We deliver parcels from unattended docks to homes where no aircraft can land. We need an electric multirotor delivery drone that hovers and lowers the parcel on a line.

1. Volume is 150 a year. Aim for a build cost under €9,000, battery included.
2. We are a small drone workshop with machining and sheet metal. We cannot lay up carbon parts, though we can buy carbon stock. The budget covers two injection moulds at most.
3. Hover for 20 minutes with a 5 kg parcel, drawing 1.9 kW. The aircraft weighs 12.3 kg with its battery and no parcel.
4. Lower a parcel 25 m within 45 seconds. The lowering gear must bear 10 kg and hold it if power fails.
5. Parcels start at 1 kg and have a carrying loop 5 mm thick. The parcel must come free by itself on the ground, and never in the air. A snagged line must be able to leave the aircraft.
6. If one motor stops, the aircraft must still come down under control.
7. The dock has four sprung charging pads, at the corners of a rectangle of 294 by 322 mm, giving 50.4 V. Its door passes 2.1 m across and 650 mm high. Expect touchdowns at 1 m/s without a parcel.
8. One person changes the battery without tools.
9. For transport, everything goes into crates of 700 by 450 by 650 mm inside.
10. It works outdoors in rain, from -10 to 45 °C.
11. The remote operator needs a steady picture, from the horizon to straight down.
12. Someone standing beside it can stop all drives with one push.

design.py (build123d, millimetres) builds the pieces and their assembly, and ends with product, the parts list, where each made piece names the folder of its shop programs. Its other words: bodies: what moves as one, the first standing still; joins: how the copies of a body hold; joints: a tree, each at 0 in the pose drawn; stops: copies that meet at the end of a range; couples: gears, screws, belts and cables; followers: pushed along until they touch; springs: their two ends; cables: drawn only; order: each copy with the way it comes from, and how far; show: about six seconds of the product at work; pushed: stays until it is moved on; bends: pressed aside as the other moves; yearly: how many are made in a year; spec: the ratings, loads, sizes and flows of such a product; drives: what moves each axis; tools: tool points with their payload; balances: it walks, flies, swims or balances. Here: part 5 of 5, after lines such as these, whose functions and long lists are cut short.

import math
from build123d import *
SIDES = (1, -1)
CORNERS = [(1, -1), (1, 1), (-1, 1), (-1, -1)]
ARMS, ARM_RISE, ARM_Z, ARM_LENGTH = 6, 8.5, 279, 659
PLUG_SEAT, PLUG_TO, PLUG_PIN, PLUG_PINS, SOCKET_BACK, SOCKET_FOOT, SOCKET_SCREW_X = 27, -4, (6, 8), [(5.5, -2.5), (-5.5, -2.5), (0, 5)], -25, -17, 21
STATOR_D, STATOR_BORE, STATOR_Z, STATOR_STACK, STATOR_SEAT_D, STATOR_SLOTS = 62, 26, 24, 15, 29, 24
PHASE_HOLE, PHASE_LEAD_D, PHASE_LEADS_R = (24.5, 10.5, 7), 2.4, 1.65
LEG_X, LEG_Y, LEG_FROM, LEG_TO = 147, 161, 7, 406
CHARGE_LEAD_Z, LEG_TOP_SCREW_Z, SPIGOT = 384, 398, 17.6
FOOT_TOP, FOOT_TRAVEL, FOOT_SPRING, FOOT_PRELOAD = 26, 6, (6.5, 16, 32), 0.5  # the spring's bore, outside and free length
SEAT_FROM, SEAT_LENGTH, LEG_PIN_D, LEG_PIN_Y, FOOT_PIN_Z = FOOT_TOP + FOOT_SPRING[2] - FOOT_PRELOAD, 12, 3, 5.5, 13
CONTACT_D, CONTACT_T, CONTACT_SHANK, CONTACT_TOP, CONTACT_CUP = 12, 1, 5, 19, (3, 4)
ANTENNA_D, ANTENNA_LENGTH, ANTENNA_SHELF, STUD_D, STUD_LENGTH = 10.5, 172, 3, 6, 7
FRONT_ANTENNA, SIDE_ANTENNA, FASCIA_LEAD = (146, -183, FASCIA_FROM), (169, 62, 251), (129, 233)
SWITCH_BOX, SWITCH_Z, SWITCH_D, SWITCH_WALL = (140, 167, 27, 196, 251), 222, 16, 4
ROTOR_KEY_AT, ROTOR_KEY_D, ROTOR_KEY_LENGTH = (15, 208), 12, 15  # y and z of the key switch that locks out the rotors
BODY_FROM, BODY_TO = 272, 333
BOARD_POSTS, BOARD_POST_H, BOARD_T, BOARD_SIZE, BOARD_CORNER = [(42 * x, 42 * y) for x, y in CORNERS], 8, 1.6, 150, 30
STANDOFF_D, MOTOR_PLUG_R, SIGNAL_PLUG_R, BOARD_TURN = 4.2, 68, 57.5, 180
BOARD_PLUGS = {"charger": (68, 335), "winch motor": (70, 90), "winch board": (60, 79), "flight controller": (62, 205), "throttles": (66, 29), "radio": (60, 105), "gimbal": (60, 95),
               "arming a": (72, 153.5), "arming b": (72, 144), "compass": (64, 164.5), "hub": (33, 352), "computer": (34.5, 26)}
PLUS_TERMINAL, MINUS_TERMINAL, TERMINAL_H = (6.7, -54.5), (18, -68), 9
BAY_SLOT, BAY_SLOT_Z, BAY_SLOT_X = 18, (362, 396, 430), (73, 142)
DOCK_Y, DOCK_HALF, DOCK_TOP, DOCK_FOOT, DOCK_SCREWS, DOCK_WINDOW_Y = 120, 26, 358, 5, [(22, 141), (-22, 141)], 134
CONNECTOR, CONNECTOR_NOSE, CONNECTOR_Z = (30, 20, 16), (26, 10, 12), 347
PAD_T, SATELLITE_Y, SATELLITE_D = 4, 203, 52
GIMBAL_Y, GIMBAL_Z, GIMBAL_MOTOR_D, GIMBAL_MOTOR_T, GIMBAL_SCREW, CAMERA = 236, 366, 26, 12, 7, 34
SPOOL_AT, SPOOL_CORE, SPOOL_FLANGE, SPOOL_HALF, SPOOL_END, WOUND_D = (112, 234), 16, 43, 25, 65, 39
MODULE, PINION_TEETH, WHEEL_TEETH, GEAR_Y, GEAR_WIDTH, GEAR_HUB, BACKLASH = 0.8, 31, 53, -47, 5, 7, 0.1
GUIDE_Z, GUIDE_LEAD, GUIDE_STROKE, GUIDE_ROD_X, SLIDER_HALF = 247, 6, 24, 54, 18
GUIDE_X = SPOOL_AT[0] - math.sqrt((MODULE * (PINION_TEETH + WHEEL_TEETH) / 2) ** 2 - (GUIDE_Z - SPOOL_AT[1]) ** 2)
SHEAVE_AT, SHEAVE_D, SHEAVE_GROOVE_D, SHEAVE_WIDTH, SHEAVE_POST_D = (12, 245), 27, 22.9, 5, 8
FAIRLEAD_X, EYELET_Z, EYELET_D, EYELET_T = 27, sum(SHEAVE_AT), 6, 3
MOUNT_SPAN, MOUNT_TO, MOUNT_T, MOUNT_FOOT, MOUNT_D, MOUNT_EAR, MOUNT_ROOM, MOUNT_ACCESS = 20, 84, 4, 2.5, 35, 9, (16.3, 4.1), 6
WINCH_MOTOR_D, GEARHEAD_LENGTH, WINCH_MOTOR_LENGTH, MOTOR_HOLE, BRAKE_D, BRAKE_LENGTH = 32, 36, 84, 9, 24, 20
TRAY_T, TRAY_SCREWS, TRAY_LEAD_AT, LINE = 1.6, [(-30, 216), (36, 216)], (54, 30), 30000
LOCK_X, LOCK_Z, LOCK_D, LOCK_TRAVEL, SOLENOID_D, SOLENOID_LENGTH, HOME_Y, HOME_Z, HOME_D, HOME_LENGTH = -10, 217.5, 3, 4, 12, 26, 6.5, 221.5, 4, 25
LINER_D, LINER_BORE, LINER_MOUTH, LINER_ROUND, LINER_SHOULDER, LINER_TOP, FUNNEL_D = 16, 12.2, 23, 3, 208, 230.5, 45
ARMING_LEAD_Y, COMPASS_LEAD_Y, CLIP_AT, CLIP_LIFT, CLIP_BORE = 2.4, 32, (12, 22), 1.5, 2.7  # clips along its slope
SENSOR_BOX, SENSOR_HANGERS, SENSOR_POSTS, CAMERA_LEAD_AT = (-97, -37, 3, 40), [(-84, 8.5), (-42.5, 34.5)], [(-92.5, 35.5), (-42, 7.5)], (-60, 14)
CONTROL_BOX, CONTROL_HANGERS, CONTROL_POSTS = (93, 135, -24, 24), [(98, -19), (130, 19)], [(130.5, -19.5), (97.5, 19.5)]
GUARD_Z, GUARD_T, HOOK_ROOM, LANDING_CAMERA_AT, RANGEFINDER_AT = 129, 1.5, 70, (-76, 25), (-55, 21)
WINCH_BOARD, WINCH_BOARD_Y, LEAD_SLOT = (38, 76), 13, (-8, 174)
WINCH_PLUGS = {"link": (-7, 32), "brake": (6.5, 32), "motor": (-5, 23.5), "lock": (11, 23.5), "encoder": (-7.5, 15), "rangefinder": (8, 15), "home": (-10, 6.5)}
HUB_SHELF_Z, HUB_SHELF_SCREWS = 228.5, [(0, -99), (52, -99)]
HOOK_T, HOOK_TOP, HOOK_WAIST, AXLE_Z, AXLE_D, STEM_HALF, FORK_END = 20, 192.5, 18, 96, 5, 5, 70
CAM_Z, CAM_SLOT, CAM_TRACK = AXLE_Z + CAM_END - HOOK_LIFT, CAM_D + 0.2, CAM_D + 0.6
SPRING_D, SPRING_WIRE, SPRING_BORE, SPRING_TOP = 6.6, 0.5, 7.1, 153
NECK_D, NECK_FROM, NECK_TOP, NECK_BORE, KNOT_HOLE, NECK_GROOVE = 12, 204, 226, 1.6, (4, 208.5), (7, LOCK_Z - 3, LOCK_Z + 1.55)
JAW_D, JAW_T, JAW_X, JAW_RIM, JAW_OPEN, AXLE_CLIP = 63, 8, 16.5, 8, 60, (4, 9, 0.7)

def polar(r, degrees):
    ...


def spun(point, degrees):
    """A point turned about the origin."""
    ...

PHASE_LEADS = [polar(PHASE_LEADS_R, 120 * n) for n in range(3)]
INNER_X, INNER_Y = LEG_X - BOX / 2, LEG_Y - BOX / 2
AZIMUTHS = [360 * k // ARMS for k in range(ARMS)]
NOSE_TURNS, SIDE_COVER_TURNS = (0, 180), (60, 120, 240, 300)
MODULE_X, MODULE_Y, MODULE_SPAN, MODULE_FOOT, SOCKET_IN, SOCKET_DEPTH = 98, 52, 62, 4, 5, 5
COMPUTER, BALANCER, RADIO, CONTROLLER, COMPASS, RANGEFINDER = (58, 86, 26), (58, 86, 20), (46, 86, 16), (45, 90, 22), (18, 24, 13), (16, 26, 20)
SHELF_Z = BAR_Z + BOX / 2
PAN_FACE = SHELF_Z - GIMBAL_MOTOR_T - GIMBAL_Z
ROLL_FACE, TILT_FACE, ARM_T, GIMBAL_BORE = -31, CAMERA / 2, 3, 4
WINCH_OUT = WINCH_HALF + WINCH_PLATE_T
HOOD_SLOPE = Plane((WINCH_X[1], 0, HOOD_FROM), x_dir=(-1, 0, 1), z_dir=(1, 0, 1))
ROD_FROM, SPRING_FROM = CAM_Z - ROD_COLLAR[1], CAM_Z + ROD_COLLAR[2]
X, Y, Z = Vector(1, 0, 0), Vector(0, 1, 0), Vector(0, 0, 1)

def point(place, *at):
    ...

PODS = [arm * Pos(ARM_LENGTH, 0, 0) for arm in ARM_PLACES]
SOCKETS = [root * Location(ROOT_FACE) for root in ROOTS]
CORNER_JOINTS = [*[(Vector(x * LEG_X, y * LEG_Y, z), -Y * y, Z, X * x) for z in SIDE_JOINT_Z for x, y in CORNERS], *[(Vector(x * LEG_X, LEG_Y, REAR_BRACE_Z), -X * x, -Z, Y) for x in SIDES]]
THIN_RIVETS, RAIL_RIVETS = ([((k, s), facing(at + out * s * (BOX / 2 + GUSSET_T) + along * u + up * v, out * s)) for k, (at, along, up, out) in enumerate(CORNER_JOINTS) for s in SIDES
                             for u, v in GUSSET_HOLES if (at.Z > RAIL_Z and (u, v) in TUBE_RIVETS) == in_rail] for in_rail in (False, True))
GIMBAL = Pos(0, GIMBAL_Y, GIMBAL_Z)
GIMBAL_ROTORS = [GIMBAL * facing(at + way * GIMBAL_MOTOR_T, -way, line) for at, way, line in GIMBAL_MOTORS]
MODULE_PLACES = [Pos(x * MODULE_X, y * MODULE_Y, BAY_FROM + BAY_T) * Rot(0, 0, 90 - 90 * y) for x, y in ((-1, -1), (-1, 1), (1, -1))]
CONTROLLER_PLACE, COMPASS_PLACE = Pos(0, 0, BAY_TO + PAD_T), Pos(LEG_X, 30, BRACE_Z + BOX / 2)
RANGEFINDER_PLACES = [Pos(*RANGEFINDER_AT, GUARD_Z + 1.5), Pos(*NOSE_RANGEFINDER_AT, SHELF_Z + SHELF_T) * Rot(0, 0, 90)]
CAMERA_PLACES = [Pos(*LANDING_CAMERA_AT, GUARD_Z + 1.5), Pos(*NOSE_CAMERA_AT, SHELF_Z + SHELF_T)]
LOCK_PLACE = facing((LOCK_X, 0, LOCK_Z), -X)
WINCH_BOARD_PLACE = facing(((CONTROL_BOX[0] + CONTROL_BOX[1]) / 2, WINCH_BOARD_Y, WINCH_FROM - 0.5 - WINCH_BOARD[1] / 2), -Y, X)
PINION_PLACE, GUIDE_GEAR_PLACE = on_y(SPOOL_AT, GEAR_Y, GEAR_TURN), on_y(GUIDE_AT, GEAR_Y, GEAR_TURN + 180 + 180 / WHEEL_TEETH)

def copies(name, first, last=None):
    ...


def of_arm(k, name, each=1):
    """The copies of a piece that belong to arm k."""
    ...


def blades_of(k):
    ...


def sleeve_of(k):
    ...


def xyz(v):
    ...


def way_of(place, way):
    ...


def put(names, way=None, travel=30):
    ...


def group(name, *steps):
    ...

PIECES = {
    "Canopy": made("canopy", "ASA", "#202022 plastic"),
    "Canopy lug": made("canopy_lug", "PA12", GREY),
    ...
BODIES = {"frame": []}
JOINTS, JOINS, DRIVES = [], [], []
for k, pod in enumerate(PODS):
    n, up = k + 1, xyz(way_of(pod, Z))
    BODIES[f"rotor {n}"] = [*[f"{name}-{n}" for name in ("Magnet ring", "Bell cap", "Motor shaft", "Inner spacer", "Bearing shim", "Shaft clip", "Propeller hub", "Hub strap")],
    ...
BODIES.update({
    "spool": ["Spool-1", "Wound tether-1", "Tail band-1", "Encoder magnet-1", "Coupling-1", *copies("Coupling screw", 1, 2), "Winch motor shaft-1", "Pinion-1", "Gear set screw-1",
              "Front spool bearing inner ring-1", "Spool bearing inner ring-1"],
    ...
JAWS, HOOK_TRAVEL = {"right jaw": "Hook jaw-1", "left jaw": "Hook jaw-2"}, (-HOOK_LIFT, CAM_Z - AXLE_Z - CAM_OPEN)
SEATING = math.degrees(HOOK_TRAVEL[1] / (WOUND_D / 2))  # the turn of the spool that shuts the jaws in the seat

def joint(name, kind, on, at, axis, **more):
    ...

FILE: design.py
JOINTS += [
    joint("spool", "hinge", "frame", (SPOOL_AT[0], 0, SPOOL_AT[1]), -Y, after={"lock": LOCK_TRAVEL}),
    joint("guide screw", "hinge", "frame", (GUIDE_X, 0, GUIDE_Z), -Y),
    joint("line guide", "slide", "frame", (GUIDE_X, 0, GUIDE_Z), Y, range=[-GUIDE_STROKE, GUIDE_STROKE]),
    *[joint(f"foot {n}", "slide", "frame", (x * LEG_X, y * LEG_Y, FOOT_PIN_Z), Z, range=[0, FOOT_TRAVEL], holds_by="load") for n, (x, y) in enumerate(CORNERS, 1)],
    joint("sheave", "hinge", "frame", (SHEAVE_AT[0], 0, SHEAVE_AT[1]), -Y),
    joint("lock", "slide", "frame", LOCK_PLACE.position, -X, range=[0, LOCK_TRAVEL]),
    joint("hook", "cord", "frame", (0, 0, LINER_TOP), -Z, range=[0, LINE], after={"lock": LOCK_TRAVEL}, lifted=True),  # paid out in flight
    joint("hook body", "slide", "hook", (0, 0, CAM_Z), Z, range=list(HOOK_TRAVEL), after={"lock": LOCK_TRAVEL, "spool": 2 * SEATING}, holds_by="load"),
    *[joint(name, "hinge", "hook body", (s * JAW_X, 0, AXLE_Z), X * s, range=[0, JAW_OPEN], holds_by=["Cam pin-1", copy]) for (name, copy), s in zip(JAWS.items(), SIDES)],
    joint("gimbal pan", "hinge", "frame", GIMBAL_ROTORS[0].position, Z, range=[-90, 90]),
    joint("gimbal roll", "hinge", "gimbal pan", GIMBAL_ROTORS[1].position, Y, range=[-30, 30]),
    joint("gimbal tilt", "hinge", "gimbal roll", GIMBAL_ROTORS[2].position, X, range=[-90, 25])]
DRIVES += [
    # 10 kg and the hook ask 1.95 N m of the full spool; the brake holds 3.9
    {"joint": "spool", "by": ["Winch motor-1", "Winch motor shaft-1"], "rated": 2.1, "peak": 4.2, "speed": 2580, "brake": True},
    {"joint": "lock", "by": ["Lock solenoid-1", "Lock pin-1"], "rated": 0.6, "peak": 1.5, "speed": 100},
    *[{"joint": f"gimbal {axis}", "by": [f"Gimbal motor stator-{n}", f"Gimbal motor rotor-{n}"], "rated": 0.025, "peak": 0.05, "speed": 100} for n, axis in enumerate(("pan", "roll", "tilt"), 1)]]
JOINS += [
    *[[f"{a}-{n}", f"{b}-{n}", "glue"] for a, b, count in (("Charge contact", "Foot", 4), ("Satellite antenna", "Antenna shelf", 2)) for n in range(1, count + 1)],
    *[[pin, f"Leg-{k + 1}", "press"] for k in range(4) for pin in of_arm(k, "Leg pin", 3)],
    *[[lug, "Canopy-1", "glue"] for lug in copies("Canopy lug", 1, 4)],
    *[[post, "Lower plate-1", "press"] for post in copies("Board standoff", 1, 4)], *[[nut, "Upper plate-1", "press"] for nut in copies("Bay nut", 1, 6) + copies("Dock nut", 1, 2)],
    *[[f"Module nut-{n}", "Bay-2" if n < 5 else "Bay-1", "press"] for n in range(1, 7)],
    *[[nut, f"Winch plate-{2 - k}", "press"] for k in (0, 1) for nut in of_arm(k, "Winch nut", 2) + of_arm(k, "Mount nut", 2)],
    *[[bush, "Cross tube-1", "glue"] for bush in copies("Winch bush", 1, 2)],
    *[[copy, "Battery dock-1", "glue"] for copy in ("Battery connector-1", *copies("Dock plunger", 1, 2))], *[["Battery-1", catch, "snap"] for catch in copies("Battery latch", 1, 2)],
    *[[f"Canopy insert-{n}", f"Canopy lug-{n}", "press"] for n in range(1, 5)],  # set with heat
    ["Sheave bearing outer ring-1", "Sheave-1", "glue"], ["Sheave bearing inner ring-1", "Sheave post-1", "press"],
    *[[f"Front {kind} bearing outer ring-1", "Winch plate-1", "glue"] for kind in ("spool", "guide")],
    *[[f"{kind} bearing inner ring-1", "Spool-1", "press"] for kind in ("Front spool", "Spool")],
    *[[f"{kind} bearing inner ring-1", "Reversing screw-1", "glue"] for kind in ("Front guide", "Guide")],  # too small to press: retaining compound
    *[[rod, "Winch plate-1", "glue"] for rod in ("Payload rail-1", "Payload rail-2", "Guide rod-1")],  # the rear plate slides off them
    *[["Rail bar-1", rail, "glue"] for rail in copies("Payload rail", 1, 2)],
    # Sensors and the flight controller sit on adhesive pads
    ["Compass-1", "Side brace-1", "glue"], ["Damping pad-1", "Avionics deck-1", "glue"], ["Flight controller-1", "Damping pad-1", "glue"],
    ["Gimbal camera-1", "Gimbal motor rotor-3", "glue"],
    ["Wound tether-1", "Spool-1", "linked"], ["Tail band-1", "Spool-1", "press"], ["Encoder magnet-1", "Spool-1", "glue"],
    ["Pawl cartridge-1", "Line slider-1", "glue"], ["Eyelet-1", "Line slider-1", "glue"], ["Eyelet-2", "Seat liner-1", "glue"], ["Lock solenoid-1", "Seat liner-1", "glue"],
    *[[copy, "Winch tray-1", "glue"] for copy in ("Seat liner-1", "Eyelet-3", "Lock solenoid-1", "Home sensor-1")],
    *[[f"{sensor}-{n}", holder, "glue"] for sensor in ("Landing camera", "Rangefinder") for n, holder in enumerate(("Sensor box-1", "Antenna shelf-1"), 1)],
    ["Edge trim-1", "Guard plate-1", "glue"], ["Cam pin-1", "Draw rod-1", "press"], ["Jaw axle-1", "Hook body-1", "glue"], ["Hook damper-1", "Hook body-1", "glue"]]


def arm_steps(k):
    """One arm with its motor is built aside, then plugged into its root."""
    n, (out, side, up) = k + 1, (way_of(PODS[k], way) for way in (X, Y, Z))
    low, high = ([outer, inner] for outer, inner in zip(of_arm(k, "Motor bearing outer ring", 2), of_arm(k, "Motor bearing inner ring", 2)))
    return [
        group(f"bell {n}", put(f"Bell cap-{n}"), put(f"Motor shaft-{n}", up, 55), put(f"Magnet ring-{n}", -up, 45)),
        group(f"motor {n}", put(f"Stator carrier-{n}"), {"put": [f"Pod seal-{n}"], "in_place": "opened"}, put(f"Phase grommet-{n}", up, 10),
              put(high, -up, 40), put([f"Bearing spacer-{n}", f"Inner spacer-{n}"], -up, 35), put(low, -up, 15),
              put(f"Stator-{n}", up), put(f"@bell {n}", up, 45), put(f"Bearing shim-{n}", -up, 10), put(f"Shaft clip-{n}", -out, 45)),
        group(f"pod {n}", put(f"Pod base-{n}"), put(f"Speed controller-{n}", up), put(f"@motor {n}", up),
              put(of_arm(k, "Long motor screw", 2) + of_arm(k, "Sunk motor screw", 2), -up, 40), put(f"Lamp lens-{n}", out, 20), put(of_arm(k, "Lens screw", 2), -up, 35)),
        group(f"arm {n}", put(f"Arm tube-{n}"), put(sleeve_of(k), -out, 60), put([f"Tube dowel-{n}", f"Plug dowel-{n}"], -up, 10), put(f"Arm collar-{n}", out, 480), put(f"@pod {n}", out, 55),
              put(f"Tube screw-{n}", -up, 15), put(of_arm(k, "Clamp screw", 2), up, 25), put(f"Arm plug-{n}", -out, 20)),
        {"put": [f"Collar ring-{n}"], "in_place": "opened"},  # stretched over the thread
        put(f"@arm {n}", out, 70)]


def propeller_steps(k):
    up, washers = way_of(PODS[k], Z), of_arm(k, "Blade washer", 4)
    return [put(names, up, 25) for names in (f"Propeller hub-{k + 1}", of_arm(k, "Hub screw", 4), of_arm(k, "Pivot bush", 2), of_arm(k, "Wave washer", 2), washers[:2], blades_of(k), washers[2:],
                                             f"Hub strap-{k + 1}", of_arm(k, "Blade bolt", 2))]


def root_steps(k):
    n, (out, up) = k + 1, (way_of(SOCKETS[k], way) for way in (Z, Y))
    return [group(f"root {n}", put(f"Arm root-{n}"), put(f"Key pin-{n}", up), put(of_arm(k, "Root dowel", 2), -Z, 10), put([f"Arm socket-{n}", *of_arm(k, "Socket bush", 2)], -out),
                  put(of_arm(k, "Socket screw", 2), -out)), put(f"@root {n}", Z, 10)]


def corner_steps(k):
    out = CORNER_JOINTS[k][3]
    rivets = [(f"{name}-{n}", where) for name, places in (("Gusset rivet", THIN_RIVETS), ("Rail gusset rivet", RAIL_RIVETS)) for n, (where, _) in enumerate(places, 1)]
    return [put(names, out * s, 10) for n, s in enumerate(SIDES) for names in (of_arm(2 * k + n, "Gusset"), [copy for copy, where in rivets if where == (k, s)])]


def foot_steps(n):
    out, pins = X * CORNERS[n - 1][0], of_arm(n - 1, "Leg pin", 3)
    return [put(f"Spring seat-{n}", -Z, 70), put(pins[1:], out), put(f"Foot spring-{n}", -Z, 60),
            group(f"foot {n}", put(f"Foot-{n}"), put(f"Charge contact-{n}", -Z)), put(f"@foot {n}", -Z), put(pins[0], out)]


def side_steps(k, legs):
    """A side of the undercarriage: two legs, their brace and their rail."""
    return group(f"side {k}", put(f"Leg-{legs[0]}"), put([f"Side brace-{k}", f"Deck rail-{k}"], X), put(f"Leg-{legs[1]}", X),
                 *[step for n in legs for level in (0, 4) for step in corner_steps(n - 1 + level)])


def shelf_steps(n):
    out = X if n == 1 else -X
    return [put(f"Shelf bar-{n}"), put(f"Right shelf bracket-{n}", out), put(f"Left shelf bracket-{n}", -out), put(f"Antenna shelf-{n}", Z), put(of_arm(n - 1, "Shelf screw", 2), Z)]


def by_corner(name, axis, each=1, travel=20):
    """Copies that come from outside at each corner, along x or y."""
    return [put(of_arm(k, name, each), X * x if axis == "X" else Y * y, travel) for k, (x, y) in enumerate(CORNERS)]


def gimbal_motor(n):
    return [f"Gimbal motor stator-{n}", f"Gimbal motor rotor-{n}"]


def bearing(kind):
    return [f"{kind} bearing outer ring-1", f"{kind} bearing inner ring-1"]


ORDER = [
    side_steps(1, (1, 2)), side_steps(2, (3, 4)), put("@side 1"), put("Rear brace-1", Y), put("@side 2", -X), *corner_steps(8), *corner_steps(9),
    *[step for n in range(1, 5) for step in foot_steps(n)],
    put(copies("Leg grommet", 1, 2), -X, 10), put(copies("Leg grommet", 3, 4), X, 10), put(copies("Rail sleeve", 1, 4), Z),
    group("rear cross tube", put("Cross tube-1"), put(copies("Crush sleeve", 2, 3), Z), put(copies("Winch bush", 1, 2), -Y)),
    group("front cross tube", put("Cross tube-2"), put(["Crush sleeve-1", "Crush sleeve-4"], Z)),
    put("Fascia-1", -Y), put(copies("Fascia rivet", 1, 4), -Y),
    group("upper plate", put("Upper plate-1"), put(copies("Bay nut", 1, 6) + copies("Dock nut", 1, 2), -Z, 10)),
    group("dock", put("Battery dock-1"), put("Battery connector-1", -Y), *[put([f"Dock plunger-{n}", f"Plunger pin-{n}"], -Y) for n in (1, 2)]),
    group("centre body", put("Lower plate-1"), put(copies("Board standoff", 1, 4), -Z), put("@rear cross tube", -Z), put("@front cross tube", -Z),
          put(copies("Deck bolt", 1, 4), Z, 40), put(copies("Deck nut", 1, 4), -Z),
          *[step for k in range(ARMS) for step in root_steps(k)], put(copies("Root screw", 1, 12), -Z),
          put("Distribution board-1", Z, 70), put(copies("Board screw", 1, 4), Z, 70), put("@upper plate", Z), put(copies("Root screw", 13, 24), Z), put("@dock", Z), put(copies("Dock screw", 1, 2), Z),
          *[put(f"{name}-{n}", Vector(spun((0, -1), a)), 60) for name, turns in (("Nose cover", NOSE_TURNS), ("Side cover", SIDE_COVER_TURNS)) for n, a in enumerate(turns, 1)], put(copies("Cover screw", 1, 16), -Z)),
    put("@centre body", Z, 180), put(copies("Deck bolt", 5, 8), Z, 40), put(copies("Deck nut", 5, 8), -Z),

    # Each bearing is pressed or bonded on its shaft before it goes into a plate
    group("spool", put("Spool-1"), put("Encoder magnet-1", -Y), put("Pinion-1", -Y), put("Gear set screw-1", way_of(PINION_PLACE, X)), put("Tail band-1", Y, 45),
          put(bearing("Front spool"), -Y), put(bearing("Spool"), Y), {"put": ["Wound tether-1"], "in_place": "wound"}),
    group("guide", put("Reversing screw-1"), put("Line slider-1", Y, 80), put(["Follower pawl-1", "Pawl cartridge-1"], -Z), put("Eyelet-1", -X), put("Guide gear-1", -Y), put("Gear set screw-2", way_of(GUIDE_GEAR_PLACE, X)),
          put(bearing("Front guide"), -Y), put(bearing("Guide"), Y)),
    group("sheave wheel", put("Sheave-1"), put(bearing("Sheave"), Y)), group("sheave", put("Sheave post-1"), put("@sheave wheel", Y, 60), put("Sheave spacer-1", Y, 60)),
    group("front plate", put("Winch plate-1"), put(copies("Winch nut", 3, 4) + copies("Mount nut", 3, 4), Y, 10)),
    group("rear plate", put("Winch plate-2"), put(copies("Winch nut", 1, 2) + copies("Mount nut", 1, 2), -Y, 10)),
    group("winch motor", put("Motor mount-1"), put("Coupling-1", Z), put(["Winch motor-1", "Winch motor shaft-1", "Winch brake-1"], Y), put(copies("Winch motor screw", 1, 4), -Y, 45), put("Coupling screw-2", -Z)),
    group("seat liner", put("Seat liner-1"), put("Eyelet-2", Z)),
    group("sensor box", put("Sensor box-1"), put(["Landing camera-1", "Rangefinder-1"], Z, 90)),
    group("control box", put("Control box-1"), put("Winch board-1", Z, 90)),
    group("boxes", put("Guard plate-1"), put("Edge trim-1", -Y, 45), put("@sensor box", Z), put("@control box", Z), put(copies("Box screw", 5, 8), -Z)),
    group("winch", put("Winch tray-1"), put("@seat liner", -Z, 45), put("Eyelet-3", X, 10), put(["Lock solenoid-1", "Lock pin-1"], -X, 40), put("Home sensor-1", Y), put("@front plate", -Y), put(copies("Tray screw", 3, 4), -Y),
          put("@guide", Y, 120), put("@spool", Y, 120), put("@sheave", Z, 50), put("@rear plate", Y), put(copies("Tray screw", 1, 2), Y), put("Post screw-1", Y), put("Post screw-2", -Y),
          put("Spool cover-1", Z), put("Spool cover screw-1", Y), put("Spool cover screw-2", -Y),
          put("@winch motor", Y), put(copies("Mount screw", 1, 2), Y, 45), put("Coupling screw-1", -Z), put("Spool encoder-1", -Y), put(copies("Encoder screw", 1, 2), -Y),
          put("Guide rod-1", Y, 120), put(copies("Payload rail", 1, 2), -Y, 180), put("Rail bar-1", -Y), put("Mobile hub-1", Z), put(copies("Mobile hub screw", 1, 2), -Z, 35),
          put("@boxes", -Z), put(copies("Box screw", 1, 4), -Z, 95)),
    {"put": ["@winch"], "path": [[0, 0, -30], [0, -40, 0], [0, 0, -260]]}, put(copies("Winch bolt", 1, 2), Y, 35), put(copies("Winch bush", 3, 4), -Y), put(copies("Winch bolt", 3, 4), -Y, 35),
    group("hook", put("Hook body-1"), put("Draw rod-1", Z, 100), put("Jaw spring-1", -Z, 90), put("Spring collar-1", -Z, 60), put(["Hook damper-1", "Damper rod-1"], -Z, 100),
          put(["Cam pin-1", "Jaw axle-1"], X, 50), put("Hook jaw-1", X), put("Hook jaw-2", -X), put("Axle clip-1", -Y, 40), put("Axle clip-2", Y, 40)),
    {**put("@hook", -Z, 110), "aside": {"Lock pin-1": [-LOCK_TRAVEL, 0, 0]}},

    *by_corner("Antenna bracket", "X"), *by_corner("Antenna bracket rivet", "X", 2), put(copies("Antenna", 1, 6), -Z, 10), put(copies("Antenna nut", 1, 6), Z, 10), put("Compass-1", Z, 10),
    group("switch", put("Switch box-1"), put("Arming button-1", X), {"put": ["Button nut-1"], "path": [[-11, 0, 0], [0, 0, 70]]},
          put("Rotor key-1", X), {"put": ["Rotor key nut-1"], "path": [[-12, 0, 0], [0, 0, 70]]}), put("@switch", X, 40), put(copies("Switch box rivet", 1, 2), X),
    put(copies("Battery rail", 1, 2), Z, 90),
    group("right bay", put("Bay-1"), put(copies("Module nut", 5, 6), -Z, 10), put("Battery latch-1", -X, 10), put(copies("Latch screw", 1, 2), X, 10)),
    group("left bay", put("Bay-2"), put(copies("Module nut", 1, 4), -Z, 10), put("Battery latch-2", X, 10), put(copies("Latch screw", 3, 4), -X, 10)),
    put("@right bay", Z, 90), put("@left bay", Z, 90), put(copies("Bay screw", 1, 6), Z),
    put("Avionics deck-1", Z), *by_corner("Deck rivet", "X"), put("Damping pad-1", Z), put("Flight controller-1", Z),
    group("camera", put(gimbal_motor(3)), put("Gimbal camera-1", -X)),
    group("roll arm", put("Roll arm-1"), put(gimbal_motor(2), -Y), put(copies("Gimbal screw", 7, 8), Y), put("@camera", Y, 40), put(copies("Gimbal screw", 9, 10), X)),
    group("gimbal", put("Pan arm-1"), put(gimbal_motor(1), Z), put(copies("Gimbal screw", 3, 4), -Z), put("@roll arm", Y, 70), put(copies("Gimbal screw", 5, 6), -Y)),
    group("front shelf", *shelf_steps(1), put(["Satellite antenna-1", "Landing camera-2", "Rangefinder-2"], Z)),
    group("rear shelf", *shelf_steps(2), put("Satellite antenna-2", Z), put("@gimbal", -Z), put(copies("Gimbal screw", 1, 2), Z)),
    put("@front shelf", Z, 100), put("@rear shelf", Z, 110), *by_corner("Leg screw", "X"),
    put(["Right canopy bracket-1", "Left canopy bracket-1"], -Y, 70), put(["Right canopy bracket-2", "Left canopy bracket-2"], Y, 70), *by_corner("Canopy bracket rivet", "Y", 2),
    *[step for k in range(ARMS) for step in arm_steps(k)],
    put(["Companion computer-1", "Cell balancer-1", "Radio link-1"], Z, 130), put(copies("Module screw", 1, 6), Z),
    put("Battery-1", -Y, 430),
    group("canopy", put("Canopy-1"), put(copies("Canopy lug", 1, 2), -X), put(copies("Canopy lug", 3, 4), X), put(copies("Canopy insert", 1, 4), -Z, 10)), put("@canopy", Z, 200), put(copies("Canopy screw", 1, 4), -Z),
    *[step for k in range(ARMS) for step in propeller_steps(k)]]

RED_LEAD, BLACK_LEAD, GREY_LEAD, VIDEO_LEAD, TETHER = "#a02018 rubber", "black rubber", "#505054 rubber", "#303a50 rubber", "#c8b040 fabric"


def lead(d, finish, *corners):
    """A cable in straight runs with round bends. A body's name among the corners holds for those that follow."""
    body, stations = "frame", []
    for corner in corners:
        if isinstance(corner, str):
            body = corner
        else:
            stations.append((body, Vector(corner)))
    runs = [b[1] - a[1] for a, b in zip(stations, stations[1:])]
    through = [[*stations[0], runs[0]]]
    for k, (body, at) in enumerate(stations[1:-1]):
        before, after = runs[k:k + 2]
        room = min(before.length * (0.49 if k else 0.95), after.length * (0.49 if k + 2 < len(runs) else 0.95))
        back = min(max(3.6 * d * math.tan(math.radians(before.get_angle(after) / 2)), d), room)
        through += [[body, at - before.normalized() * back, before], [body, at + after.normalized() * back, after]]
    through.append([*stations[-1], runs[-1]])
    return {"d": d, "finish": finish, "through": [[body, xyz(at), xyz(way.normalized())] for body, at, way in through]}


def rising(at, z):
    """A cable's end in an upright socket."""
    return [tuple(at), (*tuple(at)[:2], z)]


def from_board(plug, z, aside=0):
    radius, bearing_angle = BOARD_PLUGS[plug]
    return rising((*spun((radius, aside), bearing_angle + BOARD_TURN), BOARD_TOP), z)

def from_module(place, sizes, end, x, z):
    """Out of a module's socket, at its end toward +y or -y."""
    return rising(place.position + (x, end * (sizes[1] / 2 - SOCKET_IN), sizes[2] - SOCKET_DEPTH), z)


def from_winch_board(plug, z):
    """Out of a plug on the winch board, and through the slot in its box at that height."""
    at = point(WINCH_BOARD_PLACE, *WINCH_PLUGS[plug], BOARD_T)
    return [at, (at.X, LEAD_SLOT[0], at.Z), (CONTROL_BOX[0] + 1, LEAD_SLOT[0], z)]


def arm_leads(k):
    """From the board to the root's socket, from the arm's plug to the speed controller, and on to the stator."""
    turn, socket, pod = Rot(0, 0, AZIMUTHS[k]), SOCKETS[k], PODS[k]
    feeds = list(zip(((3.8, RED_LEAD, MOTOR_PLUG_R, 312), (3.8, BLACK_LEAD, MOTOR_PLUG_R, 312), (3.4, GREY_LEAD, SIGNAL_PLUG_R, 324)), PLUG_PINS, ((3.6, 2), (-3.6, 2), (0, 6))))
    phases = [Vector(*PHASE_HOLE[:2]) + at for at in PHASE_LEADS]
    return [*[lead(d, finish, point(turn, r, y, BOARD_TOP), point(turn, r, y, top), point(socket, u, v, SOCKET_BACK - 16), point(socket, u, v, SOCKET_BACK)) for (d, finish, r, top), (u, v), (y, _) in feeds],
            *[lead(d, finish, point(socket, u, v, PLUG_TO), point(socket, u, v, 40), point(socket, y, z, 120), point(pod, -20, y, z)) for (d, finish, _, _), (u, v), (y, z) in feeds],
            *[lead(PHASE_LEAD_D, BLACK_LEAD, point(pod, at.X, at.Y, -1), point(pod, at.X, at.Y, STATOR_Z - 2.5)) for at in phases]]


def battery_lead(x, terminal, finish):
    """From the battery's connector down into the centre body, to a ring lug on the board."""
    (end_x, end_y), y, z = spun(terminal, BOARD_TURN), DOCK_Y + 9.5, BOARD_TOP + TERMINAL_H
    return lead(6.3, finish, (x, y, CONNECTOR_Z - CONNECTOR[2] / 2), (x, y, z), (end_x, end_y + 12, z), (end_x, end_y, z))


def charge_lead(x, y):
    """From a foot up through its spring and its leg, in which it lies slack, and through the bay's end to the cell balancer."""
    corner, inside = (x * (LEG_X + 5.5), y * (LEG_Y - 5.5)), x * (LEG_X - 26)
    leg = [f"foot {CORNERS.index((x, y)) + 1}", (x * LEG_X, y * LEG_Y, CONTACT_TOP - CONTACT_CUP[1]), "frame", (x * LEG_X, y * LEG_Y, 140), (*corner, 170), (*corner, 345),
           (corner[0], y * LEG_Y, 365), (corner[0], y * LEG_Y, CHARGE_LEAD_Z)]
    bay = [(inside, y * LEG_Y, CHARGE_LEAD_Z), (inside, y * 150, BAY_SLOT_Z[1] - 2), (inside, y * 120, BAY_SLOT_Z[1])]
    over = [(inside - 15, y * 104, 417), (-72, y * 104, 417)] if x > 0 else []
    return lead(2.8, RED_LEAD if x > 0 else BLACK_LEAD, *leg, *bay, *over, *from_module(BALANCER_PLACE, BALANCER, y, 12 * x, 392)[::-1])


def over_cover(along, y):
    """A point in line with the clips on the spool's cover."""
    return HOOD_SLOPE.from_local_coords((along, -y, CLIP_LIFT))


def through_tray(aside, z):
    x, y = TRAY_LEAD_AT
    return [(x + aside, y, z - 34), (x + aside, y, z)]


def on_gimbal(*corners):
    return [c if isinstance(c, str) else point(GIMBAL, *c) for c in corners]


BOARD_TOP, (COMPUTER_PLACE, BALANCER_PLACE, RADIO_PLACE) = BODY_FROM + BOARD_POST_H + BOARD_T, MODULE_PLACES
HUB_SOCKET_Z, STUD_Z, WINCH_MOTOR_SIDE = HUB_SHELF_Z + 24 - SOCKET_DEPTH, SIDE_ANTENNA[2] + STUD_LENGTH, SPOOL_AT[0] - WINCH_MOTOR_D / 2 + 1
SHEAVE_R, TILT_BACK, BRAKE_Y = SHEAVE_AT[0], TILT_FACE + GIMBAL_MOTOR_T, MOUNT_TO + WINCH_MOTOR_LENGTH + BRAKE_LENGTH / 2

# Rails, all from the distribution board:
#     A blind-mate connector of 120 A, 250 A for 30 s; two 8 mm2 leads a pole, each bolted to a terminal of 85 A.
#   44.4 V, 8 A fuse, to the winch motor.  12 V 5 A, and two rails of 5 V 3 A for flight, either of which carries the whole 1.25 A. Each has its own fuse and a converter of 5 A that bears 65 V.
#     The speed controllers stop braking into the rail at 54 V, and a 5 kW suppressor holds it to 63 V at 10 A.
#     The motor bus (CAN at 500 kbit/s, which bears the 0.6 m stubs) reports, and takes over if a throttle line fails. Each controller learns its number from its throttle line at power-up.
# Winch motor, 3 A rated and 6 A for a moment: its own driver; a supply lead, and a lead from the winch board with its commands, speed, current and ready signal. The current weighs the parcel and tells when it has landed.
# Winch brake, 12 V 0.25 A to let go: a MOSFET on the winch board, in series with the driver's ready output.  Lock solenoid, 12 V 0.33 A: a MOSFET there.
# Spool encoder, 3.3 V, the rangefinder beside the hook, 5 V, and the home sensor, 12 V: inputs of the winch board.  The winch board: the link lead (12 V, enable, and the payload bus, a second CAN).
# Gimbal motors and camera, 12 V 0.7 A, 1.5 A peak: a driver and encoder in each motor; two supply leads, a serial bus and a coaxial video lead through each hollow shaft, and on to the computer.
# Flight controller: one lead with rail A, both buses, pack voltage and current, and one on the other side with rail B and the six throttles; either keeps it flying.
# Satellite antennas and the rangefinder in the nose: its ports.  Compass: the payload bus, and 5 V through a 0.2 A fuse.  Landing cameras: the computer.
# Computer, radio and mobile hub: 12 V; antennas by coaxial leads.  Cell balancer: the dock's 50.4 V 20 A through four foot contacts and its isolator, two leads and a 25 A fuse to the pack's rail, and a lead to its cell taps.
# Arming button: two poles, each with its own 5 V rail, lead and plug. Either keeps the enable lines of all six controllers and of the winch up; with both open they fall in 0.2 s, the drives stop and the brake drops.
# Rotor key: two poles, each fed by one of the button's through its own lead. They lie in the controllers' enable line only, so the winch works while the rotors are locked out.
# Hand-held stop: over the radio link to the flight controller, which stops the rotors and the winch over their buses, and blinks the navigation lamps.
#     It holds both until the speed controllers report their enable line open, and the rotors for 30 s after that line closes again.
# Plugs: all latch, and on each board those with unlike pins differ in pin count or series, so no lead fits a socket that would harm it.
CABLES = [
    *[battery_lead(-s * x, (s * terminal[0], terminal[1]), finish) for x, terminal, finish in ((3.5, PLUS_TERMINAL, RED_LEAD), (10.5, MINUS_TERMINAL, BLACK_LEAD)) for s in SIDES],
    *[cable for k in range(ARMS) for cable in arm_leads(k)],
    *[charge_lead(x, y) for x, y in CORNERS],
    *[lead(3.5, finish, *from_board("charger", 312, s * 3.6), (-80 + s * 5, 5.7, 318), (-80 + s * 5, 5.7, 384), (-MODULE_X + s * 4, 14, 402), *from_module(BALANCER_PLACE, BALANCER, -1, s * 4, 380)[::-1])
      for s, finish in zip(SIDES, (RED_LEAD, BLACK_LEAD))],
    lead(3.5, GREY_LEAD, *rising((0, DOCK_Y + 3, CONNECTOR_Z - CONNECTOR[2] / 2), 322), (-40, 84, 322), (-70.5, 5.7, 322), (-70.5, 5.7, 412), *from_module(BALANCER_PLACE, BALANCER, -1, 17.5, 412)[::-1]),
    lead(3, BLACK_LEAD, *from_board("computer", 312), (-60, -18, 312), (-76, -14, 316), (-76, -5.7, 328), (-76, -5.7, 392), *from_module(COMPUTER_PLACE, COMPUTER, 1, -2, 392)[::-1]),
    lead(3, BLACK_LEAD, *from_board("radio", 324), (40, 20, 324), (76, 10, 324), (76, 10, 384), *from_module(RADIO_PLACE, RADIO, 1, 0, 384)[::-1]),
    lead(3, BLACK_LEAD, *from_board("hub", 329), *rising((58, -92, HUB_SOCKET_Z), 329)[::-1]),
    lead(4, GREY_LEAD, *from_board("flight controller", 304), (84, 22, 322), (84, 22, 420), (12, 22, 420), (12, 78, 420), (12, 78, 500), *from_module(CONTROLLER_PLACE, CONTROLLER, 1, 12, 500)[::-1]),
    lead(4, GREY_LEAD, *from_board("throttles", 302), (-70.5, -6.2, 306), (-70.5, -6.2, 425), (-12, -6.2, 425), (-12, 78, 425), (-12, 78, 500), *from_module(CONTROLLER_PLACE, CONTROLLER, 1, -12, 500)[::-1]),
    *[lead(3, GREY_LEAD, *from_module(place, sizes, -1, 0, 417), (x, -88, 417), (x, -88, 492), *from_module(CONTROLLER_PLACE, CONTROLLER, -1, x, 492)[::-1])
      for place, sizes, x in ((COMPUTER_PLACE, COMPUTER, -10), (RADIO_PLACE, RADIO, 10))],
    *[lead(3, BLACK_LEAD, (0, y * (SATELLITE_Y - SATELLITE_D / 2), SHELF_Z + 9), (0, y * 160, SHELF_Z + 9), (0, y * 110, 498), *from_module(CONTROLLER_PLACE, CONTROLLER, y, 0, 498)[::-1]) for y in SIDES],
    lead(3, GREY_LEAD, *from_module(COMPUTER_PLACE, COMPUTER, 1, -14, 398), (-84, -5.7, 398), (-84, -5.7, 326), (-84, -40, 324), (-20, -86, 324), *rising((47, -92, HUB_SOCKET_Z), 324)[::-1]),
    lead(3, GREY_LEAD, (*LANDING_CAMERA_AT, GUARD_Z + 23.5), (*LANDING_CAMERA_AT, 175), (*CAMERA_LEAD_AT, 195), (*CAMERA_LEAD_AT, 238), (-88, -9, 258), (-88, -9, 315), (-88, -5.7, 328), (-88, -5.7, 388),
         *from_module(COMPUTER_PLACE, COMPUTER, 1, -18, 388)[::-1]),
    lead(3, GREY_LEAD, *rising(point(CAMERA_PLACES[1], 0, 0, 22), 474), (-60, -180, 474), *from_module(COMPUTER_PLACE, COMPUTER, -1, 7, 474)[::-1]),
    lead(2.4, BLACK_LEAD, *rising(point(RANGEFINDER_PLACES[1], 0, RANGEFINDER[1] / 2 - SOCKET_IN, RANGEFINDER[2] - SOCKET_DEPTH), 474), (5, -110, 494), *from_module(CONTROLLER_PLACE, CONTROLLER, -1, 5, 494)[::-1]),
    *[lead(2.4, BLACK_LEAD, (SWITCH_BOX[1] - 13, y, SWITCH_Z), (144.5, y, SWITCH_Z), over_cover(-10.5, y), over_cover(48, y), (98, y - 22, z), *from_board(plug, z)[::-1])
      for plug, y, z in (("arming a", ARMING_LEAD_Y, 304), ("arming b", -ARMING_LEAD_Y, 300))],
    *[lead(1.8, BLACK_LEAD, (SWITCH_BOX[1] - ROTOR_KEY_LENGTH, ROTOR_KEY_AT[0] + y, ROTOR_KEY_AT[1]), (144.5, ROTOR_KEY_AT[0] + y, ROTOR_KEY_AT[1]), (144.5, y, SWITCH_Z - 4.2), (SWITCH_BOX[1] - 13, y, SWITCH_Z - 4.2))
      for y in (ARMING_LEAD_Y, -ARMING_LEAD_Y)],
    lead(2.4, BLACK_LEAD, point(COMPASS_PLACE, 0, COMPASS[1] / 2, 2), (LEG_X, INNER_Y - 2, 142), (LEG_X, INNER_Y - 2, 250), (LEG_X, 100, 250), (142, 78, 244),
         over_cover(-4, COMPASS_LEAD_Y), over_cover(19, COMPASS_LEAD_Y), over_cover(35, 13), (110, 10, 290), (106, -32, 290), (88, -32, 310), *from_board("compass", 310)[::-1]),
    # Antennas
    *[lead(1.8, BLACK_LEAD, (x * SIDE_ANTENNA[0], y * SIDE_ANTENNA[1], STUD_Z), (x * SIDE_ANTENNA[0], y * SIDE_ANTENNA[1], 380), *from_module(place, sizes, y, 13 * x + 1, 380)[::-1])
      for x, place, sizes in ((1, RADIO_PLACE, RADIO), (-1, COMPUTER_PLACE, COMPUTER)) for y in SIDES],
    *[lead(1.4, BLACK_LEAD, *rising((x * FRONT_ANTENNA[0], FRONT_ANTENNA[1], FRONT_ANTENNA[2] + STUD_LENGTH), FASCIA_LEAD[1]), (x * FASCIA_LEAD[0], FRONT_ANTENNA[1], FASCIA_LEAD[1]),
           (x * FASCIA_LEAD[0], -140, FASCIA_LEAD[1]), (start, -140, FASCIA_LEAD[1]), (start, -120, FASCIA_LEAD[1])) for x, start in ((1, 100), (-1, -12))],
    # Winch
    lead(4, BLACK_LEAD, *from_board("winch motor", 316), (42, 92, 316), (42, 92, SPOOL_AT[1]), (68, 138, SPOOL_AT[1]), (WINCH_MOTOR_SIDE, 138, SPOOL_AT[1])),
    lead(3.5, GREY_LEAD, *from_winch_board("link", 202), (78, -8, 202), (78, 50, 205), (52, 86, 205), (52, 86, 320), *from_board("winch board", 320)[::-1]),
    lead(2.4, BLACK_LEAD, *from_winch_board("brake", 198), (86, -8, 198), (86, 50, 201), (84, 150, 201), (84, BRAKE_Y, SPOOL_AT[1]), (SPOOL_AT[0] - BRAKE_D / 2, BRAKE_Y, SPOOL_AT[1])),
    lead(3, GREY_LEAD, *from_winch_board("motor", 194), (82, -8, 194), (82, 50, 204), (82, 104, 204), (82, 126, SPOOL_AT[1]), (WINCH_MOTOR_SIDE, 126, SPOOL_AT[1])),
    lead(2.4, BLACK_LEAD, *from_winch_board("lock", 190), (74, -8, 190), *through_tray(1.5, 230), (-24, 40, 230), (-50, 22, 228), (-50, 0, LOCK_Z), (LOCK_X - SOLENOID_LENGTH, 0, LOCK_Z)),
    lead(2.4, BLACK_LEAD, *from_winch_board("encoder", 186), (84, -8, 186), (84, -28, 206), (90, -72, 206), (SPOOL_AT[0], -72, SPOOL_AT[1]), (SPOOL_AT[0], -WINCH_OUT - 7, SPOOL_AT[1])),
    lead(2.4, BLACK_LEAD, *from_winch_board("rangefinder", 182), (70, -8, 182), (70, 20, 200), (60, 52, 206), (-17, 52, 206), (-17, 29, 198), *from_module(RANGEFINDER_PLACES[0], RANGEFINDER, 1, 0, 198)[::-1]),
    lead(2.4, BLACK_LEAD, *from_winch_board("home", 178), (66, -8, 178), *through_tray(-1.5, 225), (24, 45, 225), (0, 45, HOME_Z), (0, HOME_Y + HOME_LENGTH, HOME_Z)),
    lead(1.1, TETHER, (SPOOL_AT[0] - 2, 0, SPOOL_AT[1] + WOUND_D / 2), "line guide", (GUIDE_X - 1, 0, EYELET_Z), "frame", (FAIRLEAD_X + EYELET_T, 0, EYELET_Z),
         *[(SHEAVE_R + x, 0, SHEAVE_AT[1] + z) for x, z in (polar(SHEAVE_R + 0.4, a) for a in (105, 135, 165))], (0, 0, LINER_TOP)),
    {"d": 1.1, "finish": TETHER, "through": [["frame", [0, 0, LINER_TOP], xyz(-Z)], ["hook", [0, 0, KNOT_HOLE[1]], xyz(-Z)]]},
    # Gimbal
    lead(3, BLACK_LEAD, *from_board("gimbal", 327), (76, 32, 327), (76, 32, 408), (76, 80, 417), (34, 100, 417), (34, 152, 417), (34, 176, 411), (34, 206, 411), *on_gimbal((27, -22, 65), (10, -8, 66))),
    lead(2.4, GREY_LEAD, *from_module(COMPUTER_PLACE, COMPUTER, 1, 14, 417), (-34, 30, 417), (-34, 152, 417), (-34, 176, 411), (-34, 206, 411), *on_gimbal((-27, -22, 65), (-10, -8, 66))),
    *[lead(1.3, finish, *on_gimbal(*corners)) for u, v, finish in ((0.7, 0.7, RED_LEAD), (-0.7, 0.7, BLACK_LEAD), (0.7, -0.7, GREY_LEAD), (-0.7, -0.7, VIDEO_LEAD)) for corners in (
        [(u, v, PAN_FACE + 10), "gimbal pan", (u, v, 46 - v), (u, v / 2 - 16, 46 - v), (u, ROLL_FACE - 8 + v, 28 - v / 2), (u, ROLL_FACE - 8 + v, GIMBAL_MOTOR_D / 2)],
        ["gimbal pan", (v, ROLL_FACE - 10, u), "gimbal roll", (v, -23.5 - v, u), (TILT_BACK - 4 + v, -23.5 - v, u), (TILT_BACK - 4 + v, -GIMBAL_MOTOR_D / 2, u)],
        ["gimbal roll", (TILT_BACK - 2, v, u), "gimbal tilt", (TILT_FACE, v, u)])]]


def spin(turns):
    return {f"rotor {k + 1}": 360 * turns * (1 if k % 2 else -1) for k in range(ARMS)}


product = {
    "name": "Longtail delivery hexacopter drone with winch",
    "yearly": 150,
    "pieces": PIECES,
    "bodies": BODIES,
    "joins": JOINS,
    "joints": JOINTS,
    "stops": [{"joint": "hook body", "at": at, "between": ["Hook body-1", "Cam pin-1"]} for at in HOOK_TRAVEL]
             + [{"joint": f"foot {k + 1}", "at": at, "between": [f"Foot-{k + 1}", of_arm(k, "Leg pin", 3)[0]]} for k in range(4) for at in (0, FOOT_TRAVEL)],
    "bends": [[f"Foot spring-{n}", f"Foot-{n}"] for n in range(1, 5)],
    "followers": [{"joint": name, "between": [copy, "Cam pin-1"], "pushed": True} for name, copy in JAWS.items()],
    # The line guide turns back at each end of its stroke, and the winding shrinks from 39 to 17 mm as the line runs out
    "couples": [{"follows": "guide screw", "drive": "spool", "ratio": -PINION_TEETH / WHEEL_TEETH, "between": ["Guide gear-1", "Pinion-1"]},
                {"follows": "line guide", "drive": "guide screw", "ratio": GUIDE_LEAD / 360, "between": ["Follower pawl-1", "Reversing screw-1"]},
                {"follows": "hook", "drive": "spool", "ratio": math.radians(WOUND_D / 2), "drum": "Wound tether-1"}],
    "springs": [{"copy": "Jaw spring-1", "from": ["hook", [0, 0, SPRING_FROM]], "to": ["hook body", [0, 0, SPRING_TOP]]}],
    "drives": DRIVES,
    "tools": [{"on": "Hook body-1", "at": [0, 0, AXLE_Z], "payload_kg": 5}],  # the jaws hold parcels from 0.5 kg, by a handle up to 6 mm thick
    "balances": True,
    "cables": CABLES,
    "order": ORDER,
    "show": [{"move": {**spin(2), "gimbal tilt": -80}, "seconds": 1},
             {"move": {**spin(3), "lock": LOCK_TRAVEL, "gimbal pan": 50}, "seconds": 0.5, "steady": True},
             {"move": {**spin(6), "spool": 220, "sheave": 358, "gimbal pan": 0, "gimbal roll": 15}, "seconds": 1.5, "steady": True},
             {"move": {**spin(8), "hook body": HOOK_TRAVEL[1], "gimbal roll": 0}, "seconds": 1.5, "steady": True},
             {"move": {**spin(11), "spool": SEATING, "sheave": 70}, "seconds": 1.5, "steady": True},
             {"move": {**spin(12), "spool": 0, "sheave": 0, "hook body": 0}, "seconds": 0.5, "steady": True},
             {"move": {**spin(13), "lock": 0, "gimbal tilt": 0}, "seconds": 0.7}],
    "spec": {"grams": 12300, "volts": 44.4, "watts": 1900, "run_hours": 0.33, "celsius": [-10, 45], "use": "vehicle, outdoor",
             "loads": [{"on": "Hook body-1", "newtons": 98, "way": [0, 0, -1]}]},  # the winch lowers 10 kg
}
